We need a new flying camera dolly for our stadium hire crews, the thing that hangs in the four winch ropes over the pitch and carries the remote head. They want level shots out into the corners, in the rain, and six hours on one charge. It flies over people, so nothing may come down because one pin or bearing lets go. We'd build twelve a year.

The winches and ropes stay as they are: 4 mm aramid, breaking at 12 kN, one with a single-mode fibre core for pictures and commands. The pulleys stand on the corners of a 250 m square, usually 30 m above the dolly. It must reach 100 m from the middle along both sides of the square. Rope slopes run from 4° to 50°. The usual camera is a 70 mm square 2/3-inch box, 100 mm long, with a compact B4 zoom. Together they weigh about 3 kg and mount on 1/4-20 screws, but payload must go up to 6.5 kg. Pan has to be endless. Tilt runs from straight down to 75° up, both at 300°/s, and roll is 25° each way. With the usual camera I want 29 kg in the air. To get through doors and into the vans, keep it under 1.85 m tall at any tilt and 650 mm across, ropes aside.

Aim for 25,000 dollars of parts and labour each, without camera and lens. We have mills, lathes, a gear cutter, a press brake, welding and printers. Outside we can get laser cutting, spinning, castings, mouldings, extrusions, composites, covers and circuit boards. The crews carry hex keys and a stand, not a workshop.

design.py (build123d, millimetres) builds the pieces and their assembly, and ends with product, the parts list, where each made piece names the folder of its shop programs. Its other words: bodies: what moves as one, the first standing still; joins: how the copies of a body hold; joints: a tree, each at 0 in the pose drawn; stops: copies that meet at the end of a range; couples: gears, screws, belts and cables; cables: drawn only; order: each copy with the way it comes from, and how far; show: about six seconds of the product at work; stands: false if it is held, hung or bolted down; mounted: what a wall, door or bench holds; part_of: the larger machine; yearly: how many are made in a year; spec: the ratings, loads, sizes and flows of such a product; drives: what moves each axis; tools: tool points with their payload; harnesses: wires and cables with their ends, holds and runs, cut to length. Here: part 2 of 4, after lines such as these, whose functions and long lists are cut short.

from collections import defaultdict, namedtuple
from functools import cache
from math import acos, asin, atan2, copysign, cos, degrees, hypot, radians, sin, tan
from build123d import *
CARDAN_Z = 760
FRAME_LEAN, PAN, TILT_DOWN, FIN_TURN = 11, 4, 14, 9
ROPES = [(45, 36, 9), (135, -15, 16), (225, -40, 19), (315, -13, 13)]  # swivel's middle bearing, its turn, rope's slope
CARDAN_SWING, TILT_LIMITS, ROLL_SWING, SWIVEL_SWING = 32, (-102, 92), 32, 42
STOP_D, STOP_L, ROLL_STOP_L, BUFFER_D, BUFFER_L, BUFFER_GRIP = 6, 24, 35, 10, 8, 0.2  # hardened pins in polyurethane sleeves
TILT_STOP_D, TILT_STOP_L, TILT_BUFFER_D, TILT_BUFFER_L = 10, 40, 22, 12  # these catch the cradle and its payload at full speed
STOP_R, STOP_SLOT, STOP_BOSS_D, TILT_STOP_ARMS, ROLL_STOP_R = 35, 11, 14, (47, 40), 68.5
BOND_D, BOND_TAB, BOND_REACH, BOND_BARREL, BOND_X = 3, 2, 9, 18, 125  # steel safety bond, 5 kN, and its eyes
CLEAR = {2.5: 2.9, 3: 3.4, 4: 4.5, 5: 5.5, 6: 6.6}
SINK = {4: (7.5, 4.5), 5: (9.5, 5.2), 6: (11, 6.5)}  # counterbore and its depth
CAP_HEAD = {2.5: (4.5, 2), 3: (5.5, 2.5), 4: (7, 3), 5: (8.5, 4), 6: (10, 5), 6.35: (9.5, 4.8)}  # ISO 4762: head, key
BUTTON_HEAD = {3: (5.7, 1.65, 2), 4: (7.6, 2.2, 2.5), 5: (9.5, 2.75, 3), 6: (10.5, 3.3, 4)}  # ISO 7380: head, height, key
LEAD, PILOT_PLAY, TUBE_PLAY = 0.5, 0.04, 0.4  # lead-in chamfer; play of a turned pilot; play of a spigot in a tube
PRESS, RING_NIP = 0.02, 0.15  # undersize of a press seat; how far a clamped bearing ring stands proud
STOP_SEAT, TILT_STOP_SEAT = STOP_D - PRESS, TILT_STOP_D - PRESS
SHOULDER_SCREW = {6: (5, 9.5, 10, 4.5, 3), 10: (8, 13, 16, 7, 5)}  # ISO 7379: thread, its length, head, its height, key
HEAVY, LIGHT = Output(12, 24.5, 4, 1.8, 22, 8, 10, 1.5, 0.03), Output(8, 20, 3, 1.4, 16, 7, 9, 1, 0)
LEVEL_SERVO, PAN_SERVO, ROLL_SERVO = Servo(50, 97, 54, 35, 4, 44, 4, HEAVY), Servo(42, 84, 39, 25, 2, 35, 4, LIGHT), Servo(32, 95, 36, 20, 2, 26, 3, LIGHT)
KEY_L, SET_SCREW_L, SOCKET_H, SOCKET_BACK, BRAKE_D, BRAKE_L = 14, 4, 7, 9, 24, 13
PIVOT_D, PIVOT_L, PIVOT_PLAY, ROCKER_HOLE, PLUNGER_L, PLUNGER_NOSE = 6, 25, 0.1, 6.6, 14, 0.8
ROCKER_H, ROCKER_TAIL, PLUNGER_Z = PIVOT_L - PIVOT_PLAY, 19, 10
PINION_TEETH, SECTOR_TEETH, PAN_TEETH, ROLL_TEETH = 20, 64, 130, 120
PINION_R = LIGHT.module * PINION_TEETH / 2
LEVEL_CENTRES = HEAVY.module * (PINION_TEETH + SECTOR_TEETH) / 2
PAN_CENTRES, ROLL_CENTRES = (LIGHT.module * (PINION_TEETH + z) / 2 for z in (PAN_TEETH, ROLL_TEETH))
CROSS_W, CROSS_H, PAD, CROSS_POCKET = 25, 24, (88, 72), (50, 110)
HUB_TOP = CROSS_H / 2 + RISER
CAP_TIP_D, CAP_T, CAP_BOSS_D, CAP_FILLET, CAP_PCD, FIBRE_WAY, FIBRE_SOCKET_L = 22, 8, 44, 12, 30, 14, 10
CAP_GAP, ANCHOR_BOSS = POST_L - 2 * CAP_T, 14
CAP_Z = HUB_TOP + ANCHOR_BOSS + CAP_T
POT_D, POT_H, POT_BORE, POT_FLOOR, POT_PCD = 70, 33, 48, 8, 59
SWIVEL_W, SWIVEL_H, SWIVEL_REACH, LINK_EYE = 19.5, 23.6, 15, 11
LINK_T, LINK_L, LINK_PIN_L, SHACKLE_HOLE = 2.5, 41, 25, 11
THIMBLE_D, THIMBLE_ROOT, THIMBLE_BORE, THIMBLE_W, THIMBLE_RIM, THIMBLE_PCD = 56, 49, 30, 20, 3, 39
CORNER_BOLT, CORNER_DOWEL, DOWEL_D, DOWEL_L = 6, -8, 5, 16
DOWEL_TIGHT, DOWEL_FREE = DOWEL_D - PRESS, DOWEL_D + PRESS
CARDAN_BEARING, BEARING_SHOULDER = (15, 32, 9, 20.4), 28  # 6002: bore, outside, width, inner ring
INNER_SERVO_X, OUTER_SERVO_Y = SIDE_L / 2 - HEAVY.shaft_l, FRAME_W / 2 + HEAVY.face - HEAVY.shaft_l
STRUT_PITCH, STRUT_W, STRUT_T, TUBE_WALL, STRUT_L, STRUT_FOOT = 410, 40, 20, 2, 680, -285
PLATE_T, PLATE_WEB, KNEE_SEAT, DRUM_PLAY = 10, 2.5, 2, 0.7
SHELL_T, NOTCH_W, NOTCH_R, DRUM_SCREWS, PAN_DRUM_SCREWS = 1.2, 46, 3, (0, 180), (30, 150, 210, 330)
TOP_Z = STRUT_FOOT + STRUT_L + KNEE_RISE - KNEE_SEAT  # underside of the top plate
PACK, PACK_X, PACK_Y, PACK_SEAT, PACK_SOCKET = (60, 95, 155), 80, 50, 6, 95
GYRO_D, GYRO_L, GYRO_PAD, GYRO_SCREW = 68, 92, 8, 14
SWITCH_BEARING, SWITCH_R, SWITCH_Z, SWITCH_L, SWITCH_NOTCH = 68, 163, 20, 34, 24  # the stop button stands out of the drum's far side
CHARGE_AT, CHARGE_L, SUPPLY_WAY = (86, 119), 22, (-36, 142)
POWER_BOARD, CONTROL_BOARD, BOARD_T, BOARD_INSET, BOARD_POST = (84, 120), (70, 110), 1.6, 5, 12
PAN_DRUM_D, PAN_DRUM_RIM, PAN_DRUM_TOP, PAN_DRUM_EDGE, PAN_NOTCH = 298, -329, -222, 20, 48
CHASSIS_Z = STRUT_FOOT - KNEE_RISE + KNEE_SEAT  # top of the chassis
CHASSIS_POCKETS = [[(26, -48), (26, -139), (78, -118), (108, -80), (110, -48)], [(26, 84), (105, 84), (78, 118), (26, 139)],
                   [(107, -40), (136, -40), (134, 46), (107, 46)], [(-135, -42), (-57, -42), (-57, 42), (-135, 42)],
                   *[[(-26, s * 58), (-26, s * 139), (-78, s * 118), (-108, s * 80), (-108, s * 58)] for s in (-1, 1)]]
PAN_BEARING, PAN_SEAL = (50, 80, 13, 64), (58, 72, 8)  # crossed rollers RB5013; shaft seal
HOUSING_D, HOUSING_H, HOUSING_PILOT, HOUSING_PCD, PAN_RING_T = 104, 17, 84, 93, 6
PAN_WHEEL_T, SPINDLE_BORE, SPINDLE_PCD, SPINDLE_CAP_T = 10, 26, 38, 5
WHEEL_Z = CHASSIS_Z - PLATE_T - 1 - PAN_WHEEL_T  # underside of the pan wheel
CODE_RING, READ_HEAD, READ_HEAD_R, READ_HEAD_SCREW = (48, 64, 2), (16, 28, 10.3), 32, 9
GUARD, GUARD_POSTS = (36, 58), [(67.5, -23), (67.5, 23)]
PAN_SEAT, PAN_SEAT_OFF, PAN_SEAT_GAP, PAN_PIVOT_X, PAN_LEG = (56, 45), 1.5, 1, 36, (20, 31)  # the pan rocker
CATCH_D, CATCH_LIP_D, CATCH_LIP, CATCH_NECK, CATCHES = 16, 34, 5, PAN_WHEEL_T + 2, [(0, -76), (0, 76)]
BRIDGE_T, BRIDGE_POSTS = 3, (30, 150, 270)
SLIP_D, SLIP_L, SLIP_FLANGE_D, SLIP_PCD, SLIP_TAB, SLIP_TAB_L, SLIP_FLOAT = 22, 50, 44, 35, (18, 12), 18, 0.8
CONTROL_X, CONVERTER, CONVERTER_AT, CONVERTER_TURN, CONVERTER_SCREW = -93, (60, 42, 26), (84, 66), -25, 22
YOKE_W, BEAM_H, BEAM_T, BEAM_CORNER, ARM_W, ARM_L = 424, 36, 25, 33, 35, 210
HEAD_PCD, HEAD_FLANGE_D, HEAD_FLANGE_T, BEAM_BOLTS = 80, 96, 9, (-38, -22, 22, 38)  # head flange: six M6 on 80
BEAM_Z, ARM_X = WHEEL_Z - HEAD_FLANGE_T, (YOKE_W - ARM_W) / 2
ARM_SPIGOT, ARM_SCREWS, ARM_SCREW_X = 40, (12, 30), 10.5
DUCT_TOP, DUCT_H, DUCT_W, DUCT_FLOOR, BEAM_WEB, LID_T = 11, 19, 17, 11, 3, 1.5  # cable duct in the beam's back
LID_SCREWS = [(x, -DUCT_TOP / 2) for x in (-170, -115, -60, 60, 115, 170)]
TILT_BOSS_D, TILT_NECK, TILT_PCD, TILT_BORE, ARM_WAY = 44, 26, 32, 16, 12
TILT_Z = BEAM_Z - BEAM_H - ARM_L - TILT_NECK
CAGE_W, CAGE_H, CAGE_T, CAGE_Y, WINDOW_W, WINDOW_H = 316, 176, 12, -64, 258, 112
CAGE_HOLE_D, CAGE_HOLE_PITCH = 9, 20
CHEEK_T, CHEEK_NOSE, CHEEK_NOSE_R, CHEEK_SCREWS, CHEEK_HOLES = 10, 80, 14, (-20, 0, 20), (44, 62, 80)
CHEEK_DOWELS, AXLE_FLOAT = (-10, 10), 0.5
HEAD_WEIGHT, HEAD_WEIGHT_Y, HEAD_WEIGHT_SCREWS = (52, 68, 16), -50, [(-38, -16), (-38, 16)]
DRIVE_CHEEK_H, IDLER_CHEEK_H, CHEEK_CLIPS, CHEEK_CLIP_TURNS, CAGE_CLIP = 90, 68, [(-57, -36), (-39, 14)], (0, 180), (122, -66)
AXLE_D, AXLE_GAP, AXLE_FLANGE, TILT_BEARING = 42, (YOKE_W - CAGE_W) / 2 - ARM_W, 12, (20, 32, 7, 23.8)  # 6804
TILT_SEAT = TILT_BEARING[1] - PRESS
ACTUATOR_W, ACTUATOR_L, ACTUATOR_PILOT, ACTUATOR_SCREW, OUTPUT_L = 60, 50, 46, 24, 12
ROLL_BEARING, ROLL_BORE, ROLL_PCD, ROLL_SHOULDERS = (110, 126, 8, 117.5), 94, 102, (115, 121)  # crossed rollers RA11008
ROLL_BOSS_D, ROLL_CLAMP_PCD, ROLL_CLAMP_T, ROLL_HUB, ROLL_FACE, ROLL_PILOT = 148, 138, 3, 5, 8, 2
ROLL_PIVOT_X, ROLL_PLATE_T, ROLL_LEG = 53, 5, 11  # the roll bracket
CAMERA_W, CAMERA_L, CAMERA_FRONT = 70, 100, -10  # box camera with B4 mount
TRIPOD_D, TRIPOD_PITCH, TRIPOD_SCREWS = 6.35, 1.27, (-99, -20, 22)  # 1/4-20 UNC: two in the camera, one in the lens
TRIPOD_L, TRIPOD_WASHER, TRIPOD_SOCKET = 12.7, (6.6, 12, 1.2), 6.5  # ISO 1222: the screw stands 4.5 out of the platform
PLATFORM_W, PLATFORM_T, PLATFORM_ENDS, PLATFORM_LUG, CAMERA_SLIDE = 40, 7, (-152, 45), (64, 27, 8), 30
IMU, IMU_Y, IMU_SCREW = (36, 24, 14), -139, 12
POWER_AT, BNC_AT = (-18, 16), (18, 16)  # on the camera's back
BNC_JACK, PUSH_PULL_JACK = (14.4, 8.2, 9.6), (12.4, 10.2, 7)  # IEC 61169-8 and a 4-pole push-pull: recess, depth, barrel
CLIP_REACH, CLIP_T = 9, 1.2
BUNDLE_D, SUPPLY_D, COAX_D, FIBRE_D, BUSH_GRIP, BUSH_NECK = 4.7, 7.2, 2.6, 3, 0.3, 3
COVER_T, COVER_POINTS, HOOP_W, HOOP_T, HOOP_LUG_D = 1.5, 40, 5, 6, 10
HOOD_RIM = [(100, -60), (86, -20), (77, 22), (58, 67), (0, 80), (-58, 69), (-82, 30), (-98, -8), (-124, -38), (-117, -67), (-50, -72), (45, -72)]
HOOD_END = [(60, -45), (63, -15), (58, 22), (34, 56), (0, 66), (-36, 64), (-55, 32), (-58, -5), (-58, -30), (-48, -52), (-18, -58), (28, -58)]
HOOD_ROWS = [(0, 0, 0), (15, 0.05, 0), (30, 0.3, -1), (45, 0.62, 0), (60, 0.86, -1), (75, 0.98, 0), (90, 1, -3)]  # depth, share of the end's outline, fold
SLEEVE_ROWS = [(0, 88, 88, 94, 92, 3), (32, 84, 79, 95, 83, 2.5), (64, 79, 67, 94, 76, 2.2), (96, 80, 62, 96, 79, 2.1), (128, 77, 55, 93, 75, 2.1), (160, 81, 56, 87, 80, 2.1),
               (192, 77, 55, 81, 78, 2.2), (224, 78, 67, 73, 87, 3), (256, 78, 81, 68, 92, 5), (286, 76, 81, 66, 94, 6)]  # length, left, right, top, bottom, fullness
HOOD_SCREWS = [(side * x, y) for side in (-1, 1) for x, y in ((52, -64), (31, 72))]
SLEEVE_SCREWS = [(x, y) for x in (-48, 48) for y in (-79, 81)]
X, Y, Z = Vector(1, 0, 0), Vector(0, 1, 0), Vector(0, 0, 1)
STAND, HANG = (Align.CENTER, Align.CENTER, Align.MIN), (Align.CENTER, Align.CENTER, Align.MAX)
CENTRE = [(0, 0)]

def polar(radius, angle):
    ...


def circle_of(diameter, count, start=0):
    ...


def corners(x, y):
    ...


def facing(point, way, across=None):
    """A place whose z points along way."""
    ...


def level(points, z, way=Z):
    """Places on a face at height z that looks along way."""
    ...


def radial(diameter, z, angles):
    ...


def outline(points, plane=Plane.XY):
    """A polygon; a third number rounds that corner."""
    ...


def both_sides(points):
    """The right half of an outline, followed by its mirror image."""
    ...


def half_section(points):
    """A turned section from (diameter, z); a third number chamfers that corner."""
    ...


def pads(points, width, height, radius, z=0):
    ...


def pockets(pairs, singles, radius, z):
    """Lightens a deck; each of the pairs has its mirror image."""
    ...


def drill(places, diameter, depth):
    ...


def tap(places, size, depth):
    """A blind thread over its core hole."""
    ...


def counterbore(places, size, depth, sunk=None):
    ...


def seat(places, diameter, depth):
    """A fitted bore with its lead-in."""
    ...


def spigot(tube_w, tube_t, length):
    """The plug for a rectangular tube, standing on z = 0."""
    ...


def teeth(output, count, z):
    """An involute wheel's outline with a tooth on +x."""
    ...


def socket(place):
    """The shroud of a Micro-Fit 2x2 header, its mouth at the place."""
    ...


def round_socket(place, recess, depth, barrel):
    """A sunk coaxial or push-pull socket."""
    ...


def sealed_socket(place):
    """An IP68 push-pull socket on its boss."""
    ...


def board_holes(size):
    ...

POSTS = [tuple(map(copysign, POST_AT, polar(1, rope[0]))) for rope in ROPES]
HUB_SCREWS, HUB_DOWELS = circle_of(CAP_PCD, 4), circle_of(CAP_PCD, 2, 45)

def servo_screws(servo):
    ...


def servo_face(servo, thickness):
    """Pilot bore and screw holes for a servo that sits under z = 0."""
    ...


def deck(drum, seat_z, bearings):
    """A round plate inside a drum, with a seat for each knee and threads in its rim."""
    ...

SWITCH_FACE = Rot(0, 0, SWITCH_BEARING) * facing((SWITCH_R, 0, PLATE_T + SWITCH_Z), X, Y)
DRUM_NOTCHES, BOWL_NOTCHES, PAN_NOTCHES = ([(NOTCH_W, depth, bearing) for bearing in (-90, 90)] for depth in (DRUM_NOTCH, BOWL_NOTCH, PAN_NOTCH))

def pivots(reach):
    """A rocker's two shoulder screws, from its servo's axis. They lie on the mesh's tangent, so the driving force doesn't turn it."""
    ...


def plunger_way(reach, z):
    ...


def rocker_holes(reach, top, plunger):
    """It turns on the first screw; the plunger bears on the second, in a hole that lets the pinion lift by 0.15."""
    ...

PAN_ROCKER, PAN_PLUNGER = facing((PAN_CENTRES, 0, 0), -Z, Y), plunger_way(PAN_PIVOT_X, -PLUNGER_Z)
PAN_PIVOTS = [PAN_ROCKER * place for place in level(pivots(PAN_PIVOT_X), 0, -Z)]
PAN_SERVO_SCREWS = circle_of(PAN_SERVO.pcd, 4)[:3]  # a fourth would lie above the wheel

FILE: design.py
CONVERTER_SCREWS = [(CONVERTER_AT[0] + x, CONVERTER_AT[1] + y) for x, y in circle_of(2 * CONVERTER_SCREW, 2, CONVERTER_TURN)]
BRIDGE_HOLES = [polar(HOUSING_PCD / 2, a) for a in BRIDGE_POSTS]
READ_HEAD_HOLES = [(-READ_HEAD_R, side * READ_HEAD_SCREW) for side in (-1, 1)]
SPINDLE_H = CHASSIS_Z + HOUSING_H - WHEEL_Z


@cache
def make_pan_chassis():
    with BuildPart() as chassis:
        deck(PAN_DRUM_D, PLATE_T - KNEE_SEAT, PAN_DRUM_SCREWS)
        pockets([], CHASSIS_POCKETS, 9, 0)
        seat(level(CENTRE, PLATE_T), HOUSING_PILOT, PLATE_T)
        extrude(pads([(PAN_CENTRES + PAN_SEAT_OFF, 0)], *(size + 2 * PAN_SEAT_GAP for size in reversed(PAN_SEAT)), 7), PLATE_T, mode=Mode.SUBTRACT)
        drill([Pos(0, 0, PLATE_T) * place for place in PAN_PIVOTS], 5, PLATE_T)
        drill(level(CATCHES, PLATE_T), CLEAR[6], PLATE_T)
        counterbore(level(CONVERTER_SCREWS, 0, -Z), 4, PLATE_T)
        drill(level(circle_of(HOUSING_PCD, 6), PLATE_T), 4, PLATE_T)
        drill(level([(CONTROL_X + x, y) for x, y in board_holes(CONTROL_BOARD)], PLATE_T), 3, PLATE_T)
    return chassis.part


@cache
def make_pan_rocker():
    """The pan servo's seat hangs in the chassis's window on two legs; z along the shaft, y away from the wheel."""
    with BuildPart() as rocker:
        extrude(pads([(0, PAN_SEAT_OFF)], *PAN_SEAT, 6), PLATE_T)
        extrude(pads([(s * (PAN_PIVOT_X - 3), PAN_LEG[1] / 2 - PINION_R - ROCKER_TAIL) for s in (-1, 1)], *PAN_LEG, 3), -ROCKER_H)
        seat(level(CENTRE, 0, -Z), PAN_SERVO.pilot_d, PLATE_T)
        counterbore(level(PAN_SERVO_SCREWS, PLATE_T), 4, PLATE_T)
        tap(level([(y, x - PAN_CENTRES) for x, y in GUARD_POSTS], PLATE_T), 3, 6.5)
        rocker_holes(PAN_PIVOT_X, 0, PAN_PLUNGER)
    return rocker.part


@cache
def make_head_catch():
    """Its lip lies 1 under the pan wheel's rim, and holds the head if the spindle cap or the bearing lets go."""
    foot = -CATCH_NECK - CATCH_LIP
    with BuildPart() as catch:
        revolve(half_section([(0, foot), (CATCH_LIP_D, foot, LEAD), (CATCH_LIP_D, -CATCH_NECK, LEAD), (CATCH_D, -CATCH_NECK), (CATCH_D, 0, LEAD), (0, 0)]), Axis.Z)
        tap(level(CENTRE, 0), 6, 11.5)
    return catch.part


@cache
def make_pan_housing():
    pilot, floor, top = HOUSING_PILOT - PILOT_PLAY, HOUSING_H - PAN_BEARING[2], HOUSING_H - RING_NIP
    with BuildPart() as housing:
        revolve(half_section([(PAN_SEAL[1], -PLATE_T, 1), (pilot, -PLATE_T, LEAD), (pilot, 0), (HOUSING_D, 0, LEAD), (HOUSING_D, top, LEAD),
                              (PAN_BEARING[1], top, LEAD), (PAN_BEARING[1], floor), (PAN_SEAL[1], floor)]), Axis.Z)
        drill(level(circle_of(HOUSING_PCD, 6), top), CLEAR[4], top)
    return housing.part


@cache
def make_pan_clamp_ring():
    with BuildPart() as ring:
        Cylinder(HOUSING_D / 2, PAN_RING_T, align=STAND)
        drill(level(CENTRE, PAN_RING_T), PAN_SEAL[1], PAN_RING_T)
        drill(level(circle_of(HOUSING_PCD, 6), PAN_RING_T), CLEAR[4], PAN_RING_T)
        drill(level(BRIDGE_HOLES, PAN_RING_T), 3, PAN_RING_T)
    return ring.part


@cache
def make_pan_spindle():
    """Hollow spindle and pan wheel in one."""
    shoulder, top = SPINDLE_H - PAN_BEARING[2], SPINDLE_H - 2.2
    with BuildPart() as spindle:
        extrude(teeth(LIGHT, PAN_TEETH, 0), PAN_WHEEL_T)
        revolve(half_section([(0, PAN_WHEEL_T), (PAN_SEAL[0], PAN_WHEEL_T), (PAN_SEAL[0], shoulder, 1), (PAN_BEARING[0], shoulder), (PAN_BEARING[0], top, LEAD), (0, top)]), Axis.Z)
        seat(level(CENTRE, 0, -Z), SPINDLE_BORE, top)
        drill(level(circle_of(HEAD_PCD, 6, 30), PAN_WHEEL_T), 6, PAN_WHEEL_T)
        drill(level(circle_of(HEAD_PCD + 18, 6), PAN_WHEEL_T), 18, PAN_WHEEL_T)
        tap(level(circle_of(SPINDLE_PCD, 4), top), 4, 10)
    return spindle.part


@cache
def make_spindle_cap():
    """Clamps the bearing's inner ring and carries the code ring."""
    pilot, hub, top = PAN_BEARING[0] - PILOT_PLAY, CODE_RING[0] - PILOT_PLAY, SPINDLE_CAP_T + CODE_RING[2]
    with BuildPart() as cap:
        revolve(half_section([(SPINDLE_BORE, -2), (pilot, -2, LEAD), (pilot, 0), (PAN_SEAL[0], 0, 0.3), (PAN_SEAL[0], SPINDLE_CAP_T, 0.3), (hub, SPINDLE_CAP_T),
                              (hub, top, LEAD), (SPINDLE_BORE, top, LEAD)]), Axis.Z)
        drill(level(circle_of(SPINDLE_PCD, 4), top), CLEAR[4], top + 2)
    return cap.part


@cache
def make_pinion_guard():
    """With its two posts it keeps fingers out of the pan gears' nip."""
    with BuildPart() as guard:
        extrude(pads([(PAN_CENTRES - 3, 0)], *GUARD, 10), LID_T)
        drill(level(GUARD_POSTS, LID_T), CLEAR[3], LID_T)
    return guard.part


@cache
def make_slip_ring_bridge():
    with BuildPart() as bridge:
        Cylinder(HOUSING_D / 2, BRIDGE_T, align=STAND)
        drill(level(CENTRE, BRIDGE_T), SLIP_D + 0.5, BRIDGE_T)
        drill(level(BRIDGE_HOLES + READ_HEAD_HOLES, BRIDGE_T), CLEAR[3], BRIDGE_T)
        drill(level(circle_of(SLIP_PCD, 3), BRIDGE_T), 3, BRIDGE_T)
    return bridge.part


# ================================================================ Yoke

@cache
def make_yoke_flange():
    """Its pilot enters the spindle; its slot drives the slip ring's rotor, and lets it find its own centre."""
    pilot, top = SPINDLE_BORE - PILOT_PLAY, HEAD_FLANGE_T + 3
    with BuildPart() as flange:
        revolve(half_section([(0, 0), (HEAD_FLANGE_D, 0, LEAD), (HEAD_FLANGE_D, HEAD_FLANGE_T, LEAD), (pilot, HEAD_FLANGE_T), (pilot, top, LEAD), (0, top)]), Axis.Z)
        extrude(pads(CENTRE, *(size + 2 * SLIP_FLOAT for size in SLIP_TAB), 4), top, mode=Mode.SUBTRACT)
        drill(level(circle_of(HEAD_PCD, 6, 30), HEAD_FLANGE_T), CLEAR[6], HEAD_FLANGE_T)
        counterbore(level([(x, 0) for x in BEAM_BOLTS], HEAD_FLANGE_T), 5, HEAD_FLANGE_T)
    return flange.part


BEAM_SIDE = both_sides([(YOKE_W / 2, -BEAM_H), (YOKE_W / 2, -BEAM_CORNER), (YOKE_W / 2 - BEAM_CORNER, 0)])


@cache
def make_yoke_beam():
    """y up from its top, z from its front to its open back."""
    end, floor = -BEAM_H - ARM_SPIGOT, -DUCT_TOP - DUCT_H
    inner, outer = ARM_X - DUCT_W / 2, ARM_X + DUCT_W / 2
    duct = both_sides([(inner - 8, floor, 8), (inner, floor - 8, 8), (inner, end), (outer, end), (outer, -DUCT_TOP - 22, 12), (outer - 22, -DUCT_TOP, 12)])
    with BuildPart() as beam:
        extrude(outline(BEAM_SIDE), BEAM_T)
        add([facing((s * ARM_X, -BEAM_H, BEAM_T / 2), -Y, X) * spigot(ARM_W, BEAM_T, ARM_SPIGOT) for s in (-1, 1)])
        extrude(outline(duct, Plane.XY.offset(DUCT_FLOOR)), BEAM_T, mode=Mode.SUBTRACT)
        extrude(pads([(0, floor + DUCT_H / 2)], 2 * inner - 36, DUCT_H, 7, BEAM_WEB), BEAM_T, mode=Mode.SUBTRACT)
        drill([facing((0, 0, BEAM_T / 2), Y)], 18, DUCT_TOP)
        drill([facing((x, 0, BEAM_T / 2), Y) for x in BEAM_BOLTS], 5, DUCT_TOP)
        drill(level([(s * ARM_X, -BEAM_H - y) for s in (-1, 1) for y in ARM_SCREWS], DUCT_FLOOR), 5, DUCT_FLOOR)
        tap(level(LID_SCREWS, BEAM_T), 3, 8)
    return beam.part


@cache
def make_beam_lid():
    with BuildPart() as lid:
        extrude(outline(BEAM_SIDE), LID_T)
        drill(level(LID_SCREWS, LID_T), CLEAR[3], LID_T)
    return lid.part


ARM_TOP_HOLES = [facing((0, -BEAM_T / 2, ARM_L - z), -Y) for z in ARM_SCREWS]
ARM_FOOT_HOLES = [facing((side * ARM_SCREW_X, -BEAM_T / 2, z), -Y) for side in (-1, 1) for z in ARM_SCREWS]


@cache
def make_yoke_arm():
    with BuildPart() as arm:
        Box(ARM_W, BEAM_T, ARM_L, align=STAND)
        Box(ARM_W - 2 * TUBE_WALL, BEAM_T - 2 * TUBE_WALL, ARM_L, align=STAND, mode=Mode.SUBTRACT)
        drill(ARM_TOP_HOLES, CLEAR[5], TUBE_WALL)
        drill(ARM_FOOT_HOLES, CLEAR[4], TUBE_WALL)
    return arm.part


TILT_SCREWS, TILT_SCREW_SEAT = circle_of(TILT_PCD, 4, 45), 16


@cache
def make_tilt_housing():
    """z along the tilt axis, outward; y up into the arm."""
    with BuildPart() as housing:
        with BuildSketch() as side:
            Circle(TILT_BOSS_D / 2)
            Rectangle(BEAM_T, TILT_NECK, align=(Align.CENTER, Align.MIN))
            fillet(side.vertices().filter_by_position(Axis.Y, 1, TILT_NECK - 1), 9)
        extrude(amount=ARM_W)
        add(facing((0, TILT_NECK, ARM_W / 2), Y, Z) * spigot(ARM_W, BEAM_T, ARM_SPIGOT))
        seat(level(CENTRE, 0, -Z), TILT_BORE, ARM_W)
        counterbore(level(TILT_SCREWS, ARM_W), 4, ARM_W, ARM_W - TILT_SCREW_SEAT)
        drill([facing((0, TILT_NECK + ARM_SPIGOT, ARM_W / 2), Y)], ARM_WAY, TILT_NECK + ARM_SPIGOT + TILT_BOSS_D)
        drill([facing((BEAM_T / 2, TILT_NECK + y, ARM_W / 2 + s * ARM_SCREW_X), X) for s in (-1, 1) for y in ARM_SCREWS], 4, BEAM_T)
    return housing.part


SPACER_L = AXLE_GAP + CHEEK_T - OUTPUT_L


@cache
def make_drive_axle():
    """Piloted in the left housing and in the tilt actuator's output."""
    pilot, end = TILT_BORE - PILOT_PLAY, SPACER_L + 3
    with BuildPart() as axle:
        revolve(half_section([(9, -3), (pilot, -3, LEAD), (pilot, 0), (AXLE_D, 0, LEAD), (AXLE_D, SPACER_L, LEAD), (pilot, SPACER_L), (pilot, end, LEAD), (9, end)]), Axis.Z)
        drill(level(TILT_SCREWS, SPACER_L), CLEAR[4], SPACER_L)
    return axle.part


@cache
def make_idler_axle():
    """The bearing floats on its g6 journal, so the tilt actuator alone locates the cradle."""
    pilot, journal, shoulder, end = TILT_BORE - PILOT_PLAY, TILT_BEARING[0] - 0.02, AXLE_GAP - AXLE_FLOAT, AXLE_GAP + TILT_BEARING[2] + 1
    with BuildPart() as axle:
        revolve(half_section([(9, -3), (pilot, -3, LEAD), (pilot, 0), (AXLE_D, 0, LEAD), (AXLE_D, AXLE_FLANGE, LEAD), (23, AXLE_FLANGE), (23, shoulder),
                              (journal, shoulder), (journal, end, LEAD), (9, end)]), Axis.Z)
        drill(level(TILT_SCREWS, AXLE_FLANGE), 4, AXLE_FLANGE)
    return axle.part


# ================================================================ Cradle

CHEEK_BOLTS, CHEEK_PINS = ([(side * (CAGE_W - CHEEK_T) / 2, y) for side in (-1, 1) for y in row] for row in (CHEEK_SCREWS, CHEEK_DOWELS))
ROLL_CLAMP_SCREWS, ROLL_SCREWS = circle_of(ROLL_CLAMP_PCD, 6, 60), circle_of(ROLL_PCD, 6, 240)
ROLL_PIVOTS, ROLL_PLUNGER = [(x, ROLL_CENTRES + y) for x, y in pivots(ROLL_PIVOT_X)], plunger_way(ROLL_PIVOT_X, PLUNGER_Z)
# The tilt buffers meet the left arm's two faces; the roll buffers stand on the frame and meet the ends of the camera platform's lug.
TILT_STOPS = [Rot(0, 0, -limit) * facing((copysign(BEAM_T + TILT_BUFFER_D, limit) / 2, arm, 0), -Z) for limit, arm in zip(TILT_LIMITS, TILT_STOP_ARMS)]
ROLL_STOP_ANGLE = ROLL_SWING + degrees(asin((PLATFORM_LUG[0] + BUFFER_D) / 2 / ROLL_STOP_R))
ROLL_STOPS = [polar(ROLL_STOP_R, side * ROLL_STOP_ANGLE - 90) for side in (-1, 1)]

@cache
def make_cradle_frame():
    """The perforated frame, with the roll bearing's seat in its middle; z along the lens, its front at z = 0."""
    rail, stile = (CAGE_H + WINDOW_H) / 4, WINDOW_W / 2 + CAGE_HOLE_D
    holes = [p for k in range(4) for p in corners(stile - k * CAGE_HOLE_PITCH, rail + 5)] + [(s * stile, k * CAGE_HOLE_PITCH) for s in (-1, 1) for k in range(-3, 4)]
    holes += [p for k in range(3) for p in corners(stile - (k + 0.75) * CAGE_HOLE_PITCH, rail - 8)][1:]  # the first gives way to the coax clip
    with BuildPart() as frame:
        extrude(pads(CENTRE, CAGE_W, CAGE_H, 5), -CAGE_T)
        with BuildSketch() as windows:
            Rectangle(WINDOW_W, WINDOW_H)
            Circle(ROLL_BOSS_D / 2, mode=Mode.SUBTRACT)
            fillet([v for v in windows.vertices() if abs(v.Y) > 1], 7)
        extrude(amount=-CAGE_T, mode=Mode.SUBTRACT)
        drill(level(CENTRE, 0), ROLL_SHOULDERS[1], CAGE_T)
        seat(level(CENTRE, 0), ROLL_BEARING[1], ROLL_BEARING[2] - RING_NIP)
        drill(level(holes, 0), CAGE_HOLE_D, CAGE_T)
        drill(level(CHEEK_BOLTS, 0), CLEAR[5], CAGE_T)
        drill(level(CHEEK_PINS, 0), DOWEL_TIGHT, CAGE_T)
        drill(level(ROLL_STOPS, 0), STOP_SEAT, CAGE_T)
        drill(level(ROLL_PIVOTS, 0), 5, CAGE_T)
        drill(level(HOOD_SCREWS + SLEEVE_SCREWS, 0), CLEAR[3], CAGE_T)
        drill(level([*ROLL_CLAMP_SCREWS, (-CAGE_CLIP[0], CAGE_CLIP[1])], 0), 4, CAGE_T)
    return frame.part


def cheek(height, straight):
    """x along the lens from the tilt axis; it keeps its height up to x = straight."""
    tip = CHEEK_NOSE + CHEEK_NOSE_R
    half = [(CAGE_Y, -height / 2), (straight, -height / 2, 20), (tip, -CHEEK_NOSE_R + 2, 11)]
    extrude(outline([*half, *[(p[0], -p[1], *p[2:]) for p in reversed(half)]]), CHEEK_T)
    drill(level([(x, 0) for x in CHEEK_HOLES], CHEEK_T), CAGE_HOLE_D, CHEEK_T)
    tap([facing((CAGE_Y, y, CHEEK_T / 2), -X) for y in CHEEK_SCREWS], 5, 15)
    drill([facing((CAGE_Y, y, CHEEK_T / 2), -X) for y in CHEEK_DOWELS], DOWEL_FREE, DOWEL_L / 2 + 2)


@cache
def make_drive_cheek():
    with BuildPart() as plate:
        cheek(DRIVE_CHEEK_H, ACTUATOR_SCREW)
        seat(level(CENTRE, CHEEK_T), ACTUATOR_PILOT, CHEEK_T)
        drill(level(corners(ACTUATOR_SCREW, ACTUATOR_SCREW), CHEEK_T), CLEAR[4], CHEEK_T)
        drill(level(CHEEK_CLIPS, CHEEK_T), 4, CHEEK_T)
        drill(TILT_STOPS, TILT_STOP_SEAT, CHEEK_T)
    return plate.part


@cache
def make_idler_cheek():
    with BuildPart() as plate:
        cheek(IDLER_CHEEK_H, CAGE_Y + 24)
        drill(level(CENTRE, CHEEK_T), BEARING_SHOULDER, CHEEK_T)
        seat(level(CENTRE, CHEEK_T), TILT_SEAT, TILT_BEARING[2])
        drill(level(HEAD_WEIGHT_SCREWS, CHEEK_T), 5, CHEEK_T)
    return plate.part


@cache
def make_head_weight():
    """On the idler cheek, it balances the tilt actuator about the pan axis and the lens about the tilt axis."""
    length, height, thickness = HEAD_WEIGHT
    with BuildPart() as weight:
        extrude(pads([(HEAD_WEIGHT_Y, 0)], length, height, 4), thickness)
        counterbore(level(HEAD_WEIGHT_SCREWS, thickness), 5, thickness)
    return weight.part


@cache
def make_roll_ring():
    """Enters the roll bearing from behind; z = 0 is the bearing's front."""
    journal, back = ROLL_BEARING[0], -ROLL_BEARING[2]
    with BuildPart() as ring:
        revolve(half_section([(ROLL_BORE, -CAGE_T, LEAD), (ROLL_SHOULDERS[0], -CAGE_T, LEAD), (ROLL_SHOULDERS[0], back), (journal, back),
                              (journal, -ROLL_PILOT - 0.2, LEAD), (ROLL_BORE, -ROLL_PILOT - 0.2)]), Axis.Z)
        drill(level(ROLL_SCREWS, 0), 4, CAGE_T)
    return ring.part


@cache
def make_roll_wheel():
    pilot, top = ROLL_BEARING[0] - PILOT_PLAY, ROLL_HUB + ROLL_FACE
    with BuildPart() as wheel:
        extrude(teeth(LIGHT, ROLL_TEETH, ROLL_HUB), ROLL_FACE)
        revolve(half_section([(0, -ROLL_PILOT), (pilot, -ROLL_PILOT, LEAD), (pilot, 0), (ROLL_SHOULDERS[0], 0), (ROLL_SHOULDERS[0], ROLL_HUB), (0, ROLL_HUB)]), Axis.Z)
        seat(level(CENTRE, top), ROLL_BORE, top + ROLL_PILOT)
        drill(level(ROLL_SCREWS, top), CLEAR[4], top + ROLL_PILOT)
    return wheel.part


@cache
def make_roll_clamp_ring():
    with BuildPart() as ring:
        Cylinder(ROLL_BOSS_D / 2, ROLL_CLAMP_T, align=STAND)
        drill(level(CENTRE, ROLL_CLAMP_T), ROLL_SHOULDERS[1], ROLL_CLAMP_T)
        drill(level(ROLL_CLAMP_SCREWS, ROLL_CLAMP_T), CLEAR[4], ROLL_CLAMP_T)
        drill(level(ROLL_STOPS, ROLL_CLAMP_T), CLEAR[STOP_D], ROLL_CLAMP_T)
    return ring.part


@cache
def make_roll_bracket():
    """The roll servo's rocker: it stands on the cradle frame and bridges the wheel; z along the shaft, y away from the wheel."""
    half, edge, tail = ROLL_LEG / 2, ROLL_SERVO.d / 2, -PINION_R - ROCKER_TAIL
    inner, outer, low, high = ROLL_PIVOT_X - half, ROLL_PIVOT_X + half, -PINION_R - half, half - PINION_R
    with BuildPart() as bracket:
        extrude(outline([(-outer - 2, low, 2), (inner, low, 7), (inner, tail, 2), (outer, tail, 2), (outer, high, 1),
                         *both_sides([(edge + 4, high, 7), (edge, edge, 8)]), (-outer - 2, high, 2)]), ROLL_PLATE_T)
        extrude(outline([(inner, tail, 2), (outer, tail, 2), (outer, -PINION_R), (inner, -PINION_R)]), 2 * PLUNGER_Z)
        with Locations(*pivots(ROLL_PIVOT_X)):
            Cylinder(half, ROCKER_H, align=STAND)
        servo_face(ROLL_SERVO, ROLL_PLATE_T)
        rocker_holes(ROLL_PIVOT_X, ROCKER_H, ROLL_PLUNGER)
    return bracket.part


LUG_Y = CAGE_Y + RING_NIP + ROLL_HUB + ROLL_FACE


@cache
def make_camera_platform():
    """Its top is z = 0. The slots take 1/4-20 UNC screws and let the camera slide to balance."""
    (back, front), (lug_w, lug_h, lug_t) = PLATFORM_ENDS, PLATFORM_LUG
    with BuildPart() as platform:
        with BuildSketch():
            add(pads([(0, (back + front) / 2)], PLATFORM_W, front - back, 5))
            add(pads([(x, LUG_Y + lug_t / 2 + y) for x, y in corners(PLATFORM_W / 2 + 5, lug_t / 2 + 6)], 20, 12, 4.5), mode=Mode.SUBTRACT)  # cutter reliefs
        extrude(amount=-PLATFORM_T)
        with Locations((0, LUG_Y + lug_t / 2)):
            Box(lug_w, lug_t, lug_h, align=HANG)
        with BuildSketch():
            with Locations(*[(0, y) for y in TRIPOD_SCREWS]):
                SlotCenterToCenter(CAMERA_SLIDE, 6.8, rotation=90)
        extrude(amount=-PLATFORM_T, mode=Mode.SUBTRACT)
        drill(level([(s * IMU_SCREW, IMU_Y) for s in (-1, 1)], 0), CLEAR[3], PLATFORM_T)
        drill([facing((x, LUG_Y + lug_t, z + CAMERA_W / 2), Y) for x, z in ROLL_SCREWS[:2]], CLEAR[4], lug_t)
    return platform.part


# ================================================================ Rain cover

def closed_curve(ring):
    return Edge.make_spline(ring, periodic=True, parameters=list(range(len(ring) + 1)))


def draped(rings, steps=3):
    """Rings between the given ones, on cubic curves that start and end along z."""
    padded, cloth = [rings[1], *rings, rings[-2]], []
    for k in range(steps * (len(rings) - 1)):
        t, four = k % steps / steps, padded[k // steps:][:4]
        points = [b + ((c - a) + ((2 * a - 5 * b + 4 * c - d) + (3 * (b - c) + d - a) * t) * t) * t / 2 for a, b, c, d in zip(*four)]
        cloth.append([Vector(p.X, p.Y, four[1][0].Z * (1 - t) + four[2][0].Z * t) for p in points])
    return [*cloth, rings[-1]]


@cache
def hood_rings():
    rings = []
    for depth, share, fold in HOOD_ROWS:
        points = [Vector(a) * (1 - share) + Vector(b) * share for a, b in zip(HOOD_RIM, HOOD_END)]
        curve = closed_curve([p + p.normalized() * fold + Z * depth for p in points])
        rings.append([curve @ (k / COVER_POINTS) for k in range(COVER_POINTS)])
    return draped(rings)


@cache
def sleeve_rings():
    rings = []
    for length, left, right, top, bottom, fullness in SLEEVE_ROWS:
        ways = [(x, y, (abs(x) ** fullness + abs(y) ** fullness) ** (-1 / fullness)) for x, y in circle_of(2, COVER_POINTS)]
        rings.append([Vector((left if x > 0 else right) * x * r, (top if y > 0 else bottom) * y * r, length) for x, y, r in ways])
    return draped(rings)


def drawn_in(rings, wall):
    """The rings of the surface that lies a wall inside."""
    inside = []
    for k, ring in enumerate(rings):
        (below, above), points = (rings[k - 1], rings[k + 1]) if 0 < k < len(rings) - 1 else (ring, ring), []
        for i, point in enumerate(ring):
            out, run = (ring[(i + 1) % len(ring)] - ring[i - 1]).cross(Z).normalized(), above[i] - below[i]
            points.append(point - out * wall * hypot(1, run.dot(out) / (run.Z or 1)))
        inside.append(points)
    return inside


def cloth_sections(rings):
    return [Face(Wire([closed_curve(ring)])) for ring in rings]


@cache
def make_camera_hood():
    """Stiffened coated fabric over the camera's back; it flares over the cable loops. z runs backward from the frame."""
    with BuildPart() as hood:
        loft(cloth_sections(hood_rings()))
        loft(cloth_sections(drawn_in(hood_rings(), COVER_T)), mode=Mode.SUBTRACT)
        end = hood_rings()[-1]
        loft(cloth_sections([end, [point + Z * COVER_T for point in drawn_in([end], COVER_T)[0]]]))
    return hood.part


@cache
def make_lens_sleeve():
    with BuildPart() as sleeve:
        loft(cloth_sections(sleeve_rings()))
        loft(cloth_sections(drawn_in(sleeve_rings(), COVER_T)), mode=Mode.SUBTRACT)
    return sleeve.part


def hoop(rim, screws):
    """A band bonded into a cover's hem, with a tapped lug at each screw."""
    edge = drawn_in([rim], COVER_T)
    with BuildPart() as band:
        with BuildSketch():
            add(cloth_sections(edge))
            add(cloth_sections(drawn_in(edge, HOOP_W)), mode=Mode.SUBTRACT)
            with Locations(*screws):
                Circle(HOOP_LUG_D / 2)
        extrude(amount=HOOP_T)
        drill(level(screws, HOOP_T), 3, HOOP_T)
    return band.part


@cache
def make_hood_hoop():
    return hoop(hood_rings()[0], HOOD_SCREWS)


@cache
def make_sleeve_hoop():
    return hoop(sleeve_rings()[0], SLEEVE_SCREWS)


# ================================================================ Bought parts

def hexagon(across_flats, z):
    with BuildSketch(Plane.XY.offset(z)) as sketch:
        RegularPolygon(across_flats / 2, 6, major_radius=False)
    return sketch.sketch


@cache
def ring(bore, outside, width):
    with BuildPart() as part:
        revolve(half_section([(bore, 0), (outside, 0), (outside, width), (bore, width)]), Axis.Z)
    return part.part


def inner_ring(bearing):
    return ring(bearing[0], bearing[3], bearing[2])


def outer_ring(bearing):
    return ring(bearing[3] + 0.06, bearing[1], bearing[2])


@cache
def cap_screw(size, length):
    head, key = CAP_HEAD[size]
    with BuildPart() as screw:
        revolve(half_section([(0, -length), (size, -length, size / 10), (size, 0), (head, 0), (head, size, size / 10), (0, size)]), Axis.Z)
        extrude(hexagon(key, size), -0.55 * size, mode=Mode.SUBTRACT)
    return screw.part


@cache
def button_screw(size, length):
    head, height, key = BUTTON_HEAD[size]
    with BuildPart() as screw:
        revolve(outline([(0, -length), (size / 2, -length), (size / 2, 0), (head / 2, 0), (head / 2, height, 0.85 * height), (0, height)], Plane.XZ), Axis.Z)
        extrude(hexagon(key, height), -0.6 * height, mode=Mode.SUBTRACT)
    return screw.part


@cache
def shoulder_screw(size, length):
    """ISO 7379, with an f9 shoulder."""
    thread, thread_l, head, height, key = SHOULDER_SCREW[size]
    shoulder, tip = size - PILOT_PLAY, -length - thread_l
    with BuildPart() as screw:
        revolve(half_section([(0, tip), (thread, tip, thread / 10), (thread, -length), (shoulder, -length), (shoulder, 0), (head, 0), (head, height, height / 10), (0, height)]), Axis.Z)
        extrude(hexagon(key, height), -0.55 * height, mode=Mode.SUBTRACT)
    return screw.part


@cache
def make_thumb_screw():
    """DIN 464, M4 x 10."""
    with BuildPart() as screw:
        revolve(half_section([(0, -10), (4, -10, 0.4), (4, 0), (8, 0), (8, 6), (16, 6, 0.4), (16, 9.5, 0.4), (0, 9.5)]), Axis.Z)
    return screw.part


@cache
def make_plunger():
    """Its ball is drawn as it sits, pushed in by half its stroke."""
    tip = -PLUNGER_L - PLUNGER_NOSE
    with BuildPart() as plunger:
        revolve(half_section([(0, tip), (3, tip, 0.6), (3, -PLUNGER_L), (6, -PLUNGER_L, 0.6), (6, 0), (0, 0)]), Axis.Z)
        extrude(hexagon(3, 0), -2.5, mode=Mode.SUBTRACT)
    return plunger.part


@cache
def make_bond_eye():
    """The angled eye that is swaged on each end of the safety bond."""
    with BuildPart() as eye:
        with BuildSketch():
            SlotCenterPoint((BOND_REACH / 2, 0), (0, 0), 12)
        extrude(amount=BOND_TAB)
        with Locations((BOND_REACH, 0)):
            Cylinder(BOND_D, BOND_BARREL, align=STAND)
        drill(level(CENTRE, BOND_TAB), 6.4, BOND_TAB)
    return eye.part


ROPE_SOCKET = Pos(0, 0, SOCKET_H + 8)


@cache
def make_fibre_socket():
    """Shuts the hub's bore; the tail of the first rope plugs into it."""
    with BuildPart() as body:
        Cylinder(6, FIBRE_SOCKET_L, align=HANG)
        extrude(hexagon(17, 0), 4)
        sealed_socket(ROPE_SOCKET)
    return body.part


@cache
def make_set_screw():
    with BuildPart() as screw:
        revolve(half_section([(0, -SET_SCREW_L), (3, -SET_SCREW_L, 0.4), (3, 0), (0, 0)]), Axis.Z)
        extrude(hexagon(1.5, 0), -1.5, mode=Mode.SUBTRACT)
    return screw.part


@cache
def lock_nut(size, across_flats, height, overall):
    with BuildPart() as nut:
        extrude(hexagon(across_flats, 0), height)
        Cylinder(0.45 * across_flats, overall, align=STAND)
        drill(level(CENTRE, overall), size, overall)
    return nut.part


@cache
def dowel_pin(diameter, length):
    with BuildPart() as dowel:
        revolve(half_section([(0, 0), (diameter, 0, LEAD), (diameter, length, LEAD), (0, length)]), Axis.Z)
    return dowel.part


@cache
def make_standoff():
    with BuildPart() as post:
        extrude(hexagon(5.5, 0), BOARD_POST)
        Cylinder(1.5, 5.5, align=HANG)
        drill(level(CENTRE, BOARD_POST), 3, 8)
    return post.part


@cache
def make_gland():
    with BuildPart() as gland:
        revolve(half_section([(0, -8), (12, -8), (12, 5.5), (16.7, 5.5), (16.7, 17), (12, 22), (0, 22)]), Axis.Z)
        extrude(hexagon(15, 0), 3.5)
        drill(level(CENTRE, 22), FIBRE_D, 30)
    return gland.part


@cache
def cable_bush(hole, cable):
    """Its barb snaps behind a thin wall or presses on a deep hole; its lip grips the cable."""
    lip = cable - BUSH_GRIP
    with BuildPart() as bush:
        revolve(half_section([(cable + 3, -6), (hole - 1, -6), (hole + 2 * BUSH_GRIP, -BUSH_NECK), (hole, -BUSH_NECK), (hole, 0), (hole + 3, 0), (hole + 3, 2, 1), (lip, 2), (lip, -2)]), Axis.Z)
    return bush.part


def clip_eye(cable):
    return CLIP_REACH, 0, cable / 2 + CLIP_T + 0.2


@cache
def cable_clip(cable):
    """A P-clip: its screw on z, its cable along y."""
    with BuildPart() as clip:
        with BuildSketch(Plane.XZ):
            with Locations((-4.5, 0)):
                Rectangle(CLIP_REACH + 4.5, CLIP_T, align=Align.MIN)
            with Locations(clip_eye(cable)[::2]):
                Circle(cable / 2 + CLIP_T)
                Circle(cable / 2, mode=Mode.SUBTRACT)
        extrude(amount=4.5, both=True)
        drill(level(CENTRE, CLIP_T), 4.3, CLIP_T)
    return clip.part


def servo_socket(servo):
    return facing((servo.d / 2 + SOCKET_H, 0, SOCKET_BACK - servo.length), X, Y)


@cache
def servo_case(servo):
    """Gearhead, motor, and the drive with its encoder, behind the face at z = 0."""
    d, drive, pilot, bore = servo.d, 2 * SOCKET_BACK - servo.length, servo.pilot_d - PILOT_PLAY, servo.output.shaft_d + 0.05
    with BuildPart() as case:
        revolve(half_section([(0, -servo.length), (d, -servo.length, 1.5), (d, drive), (d - 2, drive), (d - 2, -servo.gearhead), (d, -servo.gearhead), (d, 0, LEAD),
                              (pilot, 0), (pilot, servo.pilot_l, 0.3), (bore, servo.pilot_l), (bore, -12), (0, -12)]), Axis.Z)
        drill(level(servo_screws(servo), 0), servo.thread, 8)
        if servo is LEVEL_SERVO:  # in the open: a sealed lead, and a brake at its back
            end = -servo.length - BRAKE_L
            revolve(half_section([(0, end), (BRAKE_D, end, 1.5), (BRAKE_D, -servo.length), (0, -servo.length)]), Axis.Z)
            with Locations(servo_socket(servo)):
                Cone(6, 4.5, SOCKET_H + 2, align=HANG)
        else:
            socket(servo_socket(servo))
    return case.part


@cache
def servo_shaft(output):
    d = output.shaft_d - 0.02
    with BuildPart() as shaft:
        revolve(half_section([(0, -11.9), (d, -11.9), (d, output.shaft_l, LEAD), (0, output.shaft_l)]), Axis.Z)
        with BuildSketch(Plane.YZ):
            with Locations((0, output.shaft_l - 1.5 - KEY_L / 2)):
                SlotOverall(KEY_L, output.key - 0.02, rotation=90)
        extrude(amount=output.shaft_d / 2 + output.keyway - 0.25)
    return shaft.part


ACTUATOR_SOCKET = facing((0, ACTUATOR_W / 2 + SOCKET_H, -ACTUATOR_L / 2), Y, X)


@cache
def make_tilt_actuator():
    with BuildPart() as case:
        extrude(pads(CENTRE, ACTUATOR_W, ACTUATOR_W, 6), -ACTUATOR_L)
        chamfer(case.edges().group_by(Axis.Z)[0], 2)
        Cylinder((ACTUATOR_PILOT - PILOT_PLAY) / 2, 3, align=STAND)
        drill(level(CENTRE, 3), AXLE_D + 0.1, 15)
        drill(level(CENTRE, 0), 8, ACTUATOR_L)
        drill(level(corners(ACTUATOR_SCREW, ACTUATOR_SCREW), 0), 4, 8)
        sealed_socket(ACTUATOR_SOCKET)
    return case.part


@cache
def make_tilt_output():
    with BuildPart() as output:
        revolve(half_section([(8, -11.9), (AXLE_D, -11.9), (AXLE_D, OUTPUT_L, LEAD), (8, OUTPUT_L)]), Axis.Z)
        seat(level(CENTRE, OUTPUT_L), TILT_BORE, 4)
        drill(level(TILT_SCREWS, OUTPUT_L), 4, 9)
    return output.part


PACK_MOUTH = facing((-PACK[0] / 2, 0, PACK_SOCKET), -X, Y)


@cache
def make_battery_pack():
    """Its XT30 socket looks along -x."""
    with BuildPart() as pack:
        extrude(pads(CENTRE, PACK[0], PACK[1], 8), PACK[2])
        fillet(pack.edges().group_by(Axis.Z)[-1], 4)
        with Locations(PACK_MOUTH):
            Box(10.6, 5.6, 6.2, align=HANG, mode=Mode.SUBTRACT)
    return pack.part


@cache
def make_gyro():
    with BuildPart() as gyro:
        with Locations((0, 0, -GYRO_PAD - GYRO_D / 2)):
            Cylinder(GYRO_D / 2, GYRO_L, rotation=(0, 90, 0))
        fillet(gyro.edges().filter_by(GeomType.CIRCLE), 24)
        extrude(pads(CENTRE, 2 * GYRO_SCREW + 12, 24, 4), -2 * GYRO_PAD)
        drill(level([(s * GYRO_SCREW, 0) for s in (-1, 1)], 0), 5, 12)
    return gyro.part


@cache
def make_stop_switch():
    """z = 0 is the block's face; the mushroom stands on +z."""
    with BuildPart() as switch:
        revolve(half_section([(0, -SWITCH_L), (14, -SWITCH_L), (14, -12), (16, -12), (16, 0), (21, 0), (21, 8), (13, 8), (13, 15), (40, 15), (40, 26, 5), (0, 26)]), Axis.Z)
    return switch.part


@cache
def make_charge_socket():
    """It looks down from the top plate, under the drum's skirt."""
    with BuildPart() as body:
        revolve(half_section([(0, -CHARGE_L), (14, -CHARGE_L), (14, -12), (16, -12), (16, 0), (21, 0), (21, 4, 1), (0, 4)]), Axis.Z)
        round_socket(Pos(0, 0, 4), *PUSH_PULL_JACK)
    return body.part


@cache
def make_read_head():
    with BuildPart() as head:
        extrude(pads(CENTRE, READ_HEAD[0], READ_HEAD[1], 2), -READ_HEAD[2])
        drill(level([(0, s * READ_HEAD_SCREW) for s in (-1, 1)], 0), 3, 7)
    return head.part


@cache
def make_slip_ring_stator():
    with BuildPart() as stator:
        revolve(half_section([(10.1, -SLIP_L), (SLIP_D, -SLIP_L, LEAD), (SLIP_D, 0), (SLIP_FLANGE_D, 0), (SLIP_FLANGE_D, 3), (0, 3), (0, -10), (14.1, -10), (14.1, 4 - SLIP_L),
                              (10.1, 4 - SLIP_L)]), Axis.Z)
        drill(level(circle_of(SLIP_PCD, 3), 3), CLEAR[3], 3)
    return stator.part


@cache
def make_slip_ring_rotor():
    with BuildPart() as rotor:
        extrude(pads(CENTRE, *SLIP_TAB, 4, -SLIP_L - SLIP_TAB_L), SLIP_TAB_L - 1)
        with Locations((0, 0, -10.1)):
            Cylinder(5, SLIP_L - 9, align=HANG)
            Cylinder(7, SLIP_L - 14.2, align=HANG)
    return rotor.part


LC_SOCKET, SDI_SOCKET = facing((-CONVERTER[0] / 2, 12, 15), -X, Y), facing((-CONVERTER[0] / 2, -6, 16), -X, Y)
LINK_SOCKET = facing((-15, 0, CONVERTER[2] + SOCKET_H), Z, X)


@cache
def make_fibre_converter():
    with BuildPart() as box:
        extrude(pads(CENTRE, CONVERTER[0], CONVERTER[1], 3), CONVERTER[2])
        drill(level([(s * CONVERTER_SCREW, 0) for s in (-1, 1)], 0, -Z), 4, 8)
        round_socket(SDI_SOCKET, *BNC_JACK)
        with Locations(LC_SOCKET):
            Box(6.4, 9.4, 10.2, align=HANG, mode=Mode.SUBTRACT)
        socket(LINK_SOCKET)
    return box.part


IMU_SOCKET = facing((-IMU[0] / 2 - SOCKET_H, 0, IMU[2] / 2), -X, Y)


@cache
def make_inertial_sensor():
    with BuildPart() as sensor:
        extrude(pads(CENTRE, IMU[0], IMU[1], 3), IMU[2])
        drill(level([(s * IMU_SCREW, 0) for s in (-1, 1)], 0, -Z), 3, 7)
        socket(IMU_SOCKET)
    return sensor.part


# Camera and lens: z along the lens from the flange of the B4 mount, y up.
TRIPOD_HOLES = [facing((0, -CAMERA_W / 2, y - CAMERA_FRONT), -Y) for y in TRIPOD_SCREWS]
POWER_SOCKET, BNC_SOCKET = level([(-x, y) for x, y in (POWER_AT, BNC_AT)], -CAMERA_L, -Z)


@cache
def make_camera():
    with BuildPart() as camera:
        extrude(pads(CENTRE, CAMERA_W, CAMERA_W, 12), -CAMERA_L)
        chamfer(camera.edges().group_by(Axis.Z)[-1], 3)
        seat(level(CENTRE, 0), 42, 9)
        drill(TRIPOD_HOLES[:2], TRIPOD_D, TRIPOD_SOCKET)
        round_socket(POWER_SOCKET, *PUSH_PULL_JACK)
        round_socket(BNC_SOCKET, *BNC_JACK)
    return camera.part


@cache
def make_lens():
    """Mount, iris, zoom and focus rings, shade, and the servo unit on top."""
    with BuildPart() as lens:
        revolve(half_section([(0, -8), (42, -8, LEAD), (42, 0), (56, 0), (56, 10), (62, 10), (62, 48), (68, 48, 1), (68, 66, 1), (64, 66), (64, 72), (82, 72, 1), (82, 108, 1),
                              (78, 108), (78, 116), (90, 116, 1), (90, 160), (95, 160), (95, 182), (118, 220), (114, 220), (88, 184), (0, 190)]), Axis.Z)
        extrude(pads([(0, 46)], 36, 30, 12, 82), 66)
        extrude(pads([(0, 6 - CAMERA_W / 2)], 20, 12, 1, 22), 20)
        drill(TRIPOD_HOLES[2:], TRIPOD_D, TRIPOD_SOCKET)
    return lens.part


# ================================================================ Where the pieces go, in the order of assembly

COLUMN = Pos(0, 0, CARDAN_Z)
HUB = COLUMN * Rot(0, -FRAME_LEAN, 0)
TOP, CHASSIS = COLUMN * Pos(0, 0, TOP_Z), COLUMN * Pos(0, 0, CHASSIS_Z)
YOKE = COLUMN * Rot(0, 0, PAN)
CRADLE = YOKE * Pos(0, 0, TILT_Z) * Rot(-TILT_DOWN, 0, 0)
CAGE, CAGE_BACK = CRADLE * facing((0, CAGE_Y, 0), Y, -X), CRADLE * facing((0, CAGE_Y - CAGE_T, 0), -Y, X)
SWIVELS = [HUB * Pos(*post, CAP_Z + CAP_GAP / 2) * Rot(0, 0, bearing + turn) for post, (bearing, turn, _) in zip(POSTS, ROPES)]
LINKS = [swivel * Pos(SWIVEL_REACH, 0) * Rot(0, -rope[2], 0) for swivel, rope in zip(SWIVELS, ROPES)]
INNER_SERVO = HUB * facing((-INNER_SERVO_X, 0, -LEVEL_CENTRES), -X, -Y)
OUTER_SERVO = COLUMN * facing((0, -OUTER_SERVO_Y, -LEVEL_CENTRES), -Y, X)
SOCKET_DOWN = Rot(0, 0, -90)
PAN_MOTOR = CHASSIS * facing((PAN_CENTRES, 0, 0), -Z, -X - Y)
ROLL = CAGE * Pos(0, 0, RING_NIP)
ROLL_MOTOR = CRADLE * facing((0, CAGE_Y + ROCKER_H, ROLL_CENTRES), -Y, -X)
BRIDGE = CHASSIS * Pos(0, 0, HOUSING_H + PAN_RING_T + BOARD_POST)
SLIP_STATOR = BRIDGE * Pos(0, 0, BRIDGE_T)
SLIP_ROTOR = SLIP_STATOR * Rot(0, 0, PAN)
PACKS = [TOP * Pos(x, y, PLATE_T - PACK_SEAT) * Rot(0, 0, 180 * (x < 0)) for x, y in corners(PACK_X, PACK_Y)]
SWITCH, CHARGER = TOP * SWITCH_FACE, TOP * facing((*CHARGE_AT, 0), -Z, X)
LINK_BOX, SUPPLY_BUSH = CHASSIS * Pos(*CONVERTER_AT) * Rot(0, 0, CONVERTER_TURN), TOP * Pos(*SUPPLY_WAY, PLATE_T)
LEFT_CHEEK, RIGHT_CHEEK = (CRADLE * facing((x, 0, 0), X, Y) for x in (-CAGE_W / 2, CAGE_W / 2 - CHEEK_T))
LEFT_HOUSING, RIGHT_HOUSING = (YOKE * facing((side * (YOKE_W / 2 - ARM_W), 0, TILT_Z), side * X, side * Y) for side in (-1, 1))
ACTUATOR = CRADLE * facing((CHEEK_T - CAGE_W / 2, 0, 0), -X, -Y)
PLATFORM = CRADLE * Pos(0, 0, -CAMERA_W / 2)
CAMERA = CRADLE * facing((0, CAMERA_FRONT, 0), Y, -X)
GLAND, FIBRE_SOCKET = HUB * facing((0, 0, -CROSS_H / 2 - POT_H), -Z, X), HUB * Pos(0, 0, CAP_Z + CAP_GAP + CAP_T)
BUNDLE_BUSH, COAX_BUSH = LEFT_HOUSING * facing((0, -TILT_BOSS_D / 2, ARM_W / 2), -Y), RIGHT_HOUSING * Pos(0, 0, ARM_W)
BUNDLE_CLIPS = [LEFT_CHEEK * Pos(x, y, CHEEK_T) * Rot(0, 0, turn) for (x, y), turn in zip(CHEEK_CLIPS, CHEEK_CLIP_TURNS)]
COAX_CLIP = CAGE * Pos(-CAGE_CLIP[0], CAGE_CLIP[1]) * Rot(0, 0, -50)

PLACES, BODIES, PIN_JOINS = defaultdict(list), defaultdict(list), []


def spot(place, *point):
    return [round(v, 3) for v in (place * Pos(*point or (0, 0, 0))).position]

def heading(place, way=Z):
    return [round(v, 6) for v in (place * Pos(Vector(way).normalized())).position - place.position]


def put(piece, body, base, places=(Pos(),), way=Z, travel=45):
    """Copies of a piece on a body; each comes from its own way. Gives their steps."""
    steps = defaultdict(list)
    for place in (base * p for p in places):
        PLACES[piece].append(place)
        BODIES[body].append(f"{piece}-{len(PLACES[piece])}")
        steps[tuple(heading(place, way))].append(BODIES[body][-1])
    return [{"put": copies, "from": list(comes), "travel": travel} for comes, copies in steps.items()]


def screws(kind, body, base, places=(Pos(),)):
    return put(kind, body, base, places, travel=float(kind.rpartition("x")[2]) + 2)


def dowels(piece, body, places):
    """Pressed half their length into the piece's latest copy."""
    steps = put("Dowel", body, PLACES[piece][-1], [place * Pos(0, 0, -DOWEL_L / 2) for place in places])
    PIN_JOINS.extend([copy, f"{piece}-{len(PLACES[piece])}", "press"] for copy in steps[0]["put"])
    return steps


def stop_steps(piece, body, places, proud, length=STOP_L, diameter=STOP_D, sleeve="Buffer", sleeve_l=BUFFER_L):
    """Pins pressed into the piece's latest copy, each with a buffer on its end."""
    tips = [PLACES[piece][-1] * place * Pos(0, 0, proud) for place in places]
    pins = put(f"Stop pin {diameter}x{length}", body, Pos(), [tip * Pos(0, 0, -length) for tip in tips])
    buffers = put(sleeve, body, Pos(), [tip * Pos(0, 0, -sleeve_l) for tip in tips])
    for pin, buffer in zip(pins[0]["put"], buffers[0]["put"]):
        PIN_JOINS.extend([[pin, f"{piece}-{len(PLACES[piece])}", "press"], [buffer, pin, "press"]])
    return pins + buffers


def bond_steps(body, place):
    return put("Bond eye", body, place) + screws("Button screw M6x16", body, place * Pos(0, 0, BOND_TAB))


def plunger_steps(body, way):
    return put("Spring plunger", body, way * Pos(0, 0, (PIVOT_D - PILOT_PLAY) / 2 + PLUNGER_NOSE + PLUNGER_L), travel=PLUNGER_L + 5)


def pivot_steps(body, base, feet):
    return put("Rocker screw", body, base, [foot * Pos(0, 0, PIVOT_L) for foot in feet])


def by_path(steps, *moves):
    return [{"put": step["put"], "path": moves} if "put" in step else step for step in steps]


def unit(first, second):
    """The two parts of a bought unit go in together."""
    return [{**first[0], "put": first[0]["put"] + second[0]["put"]}]


def bearing(name, outer, inner, place, way=Z):
    return unit(put(f"{name} outer", outer, place, way=way, travel=25), put(f"{name} inner", inner, place))


def group(name, steps, comes, travel=60):
    return [{"group": name, "steps": steps}, {"put": [f"@{name}"], "from": comes, "travel": travel}]


def meshed(servo, wheel, count):
    """The servo's shaft, turned so that its pinion's teeth fall between the wheel's."""
    there, here = (wheel.inverse() * servo).position, (servo.inverse() * wheel).position
    sense = Vector(heading(servo)).dot(Vector(heading(wheel)))
    return servo * Rot(0, 0, degrees(atan2(here.Y, here.X) + sense * atan2(there.Y, there.X) * count / PINION_TEETH) % (360 / PINION_TEETH) - 180 / PINION_TEETH)


def servo_steps(name, body, rotor, place, shaft):
    return unit(put(name, body, place, way=-Z), put(f"{name} shaft", rotor, shaft))


def pinion_steps(piece, output, rotor, shaft):
    place = shaft * Pos(0, 0, output.shaft_l - output.hub - output.face)
    return put(piece, rotor, place) + screws(f"Set screw M3x{SET_SCREW_L}", rotor, place, radial(output.shaft_d + 2 * SET_SCREW_L, output.hub / 2, [180]))


def hub_steps():
    base, cap, pot = (HUB * Pos(0, 0, z) for z in (HUB_TOP, CAP_Z, -CROSS_H / 2 - POT_H))
    steps = put("Cross member", "hub", HUB) + dowels("Cross member", "hub", level(HUB_DOWELS, HUB_TOP)) + put("Anchor plate", "hub", base) + put("Anchor cap", "hub", cap)
    for k, (swivel, link) in enumerate(zip(SWIVELS, LINKS), 1):
        body, thimble = f"link {k}", link * facing((LINK_L, -THIMBLE_W / 2, 0), Y, X)
        anchor = put("Thimble", body, thimble)
        for plate in (thimble * Pos(0, 0, THIMBLE_W), thimble * Rot(180, 0, 0)):
            anchor += put("Link plate", body, plate) + screws("Button screw M4x10", body, plate, level(circle_of(THIMBLE_PCD, 3), LINK_T))
        anchor += put("Swivel", f"swivel {k}", swivel, way=-X)
        anchor += put("Link pin", body, link * facing((0, LINK_PIN_L / 2, 0), Y)) + put("Lock nut M8", body, link * facing((0, -LINK_PIN_L / 2, 0), -Y, X))
        steps += group(f"anchor {k}", anchor, heading(swivel, X)) + put("Swivel post", "hub", cap * Pos(*POSTS[k - 1], CAP_GAP + CAP_T), travel=60)
    steps += screws("Cap screw M5x60", "hub", cap, level(HUB_SCREWS, CAP_GAP + CAP_T - SINK[5][1]))
    steps += put("Lock nut M8", "hub", base, level(POSTS, ANCHOR_BOSS, -Z)) + put("Fibre socket", "hub", FIBRE_SOCKET)
    steps += put("Fibre pot", "hub", pot, way=-Z) + screws("Cap screw M4x35", "hub", pot, level(circle_of(POT_PCD, 4), SINK[4][1], -Z))
    return steps + put("Gland", "hub", GLAND)
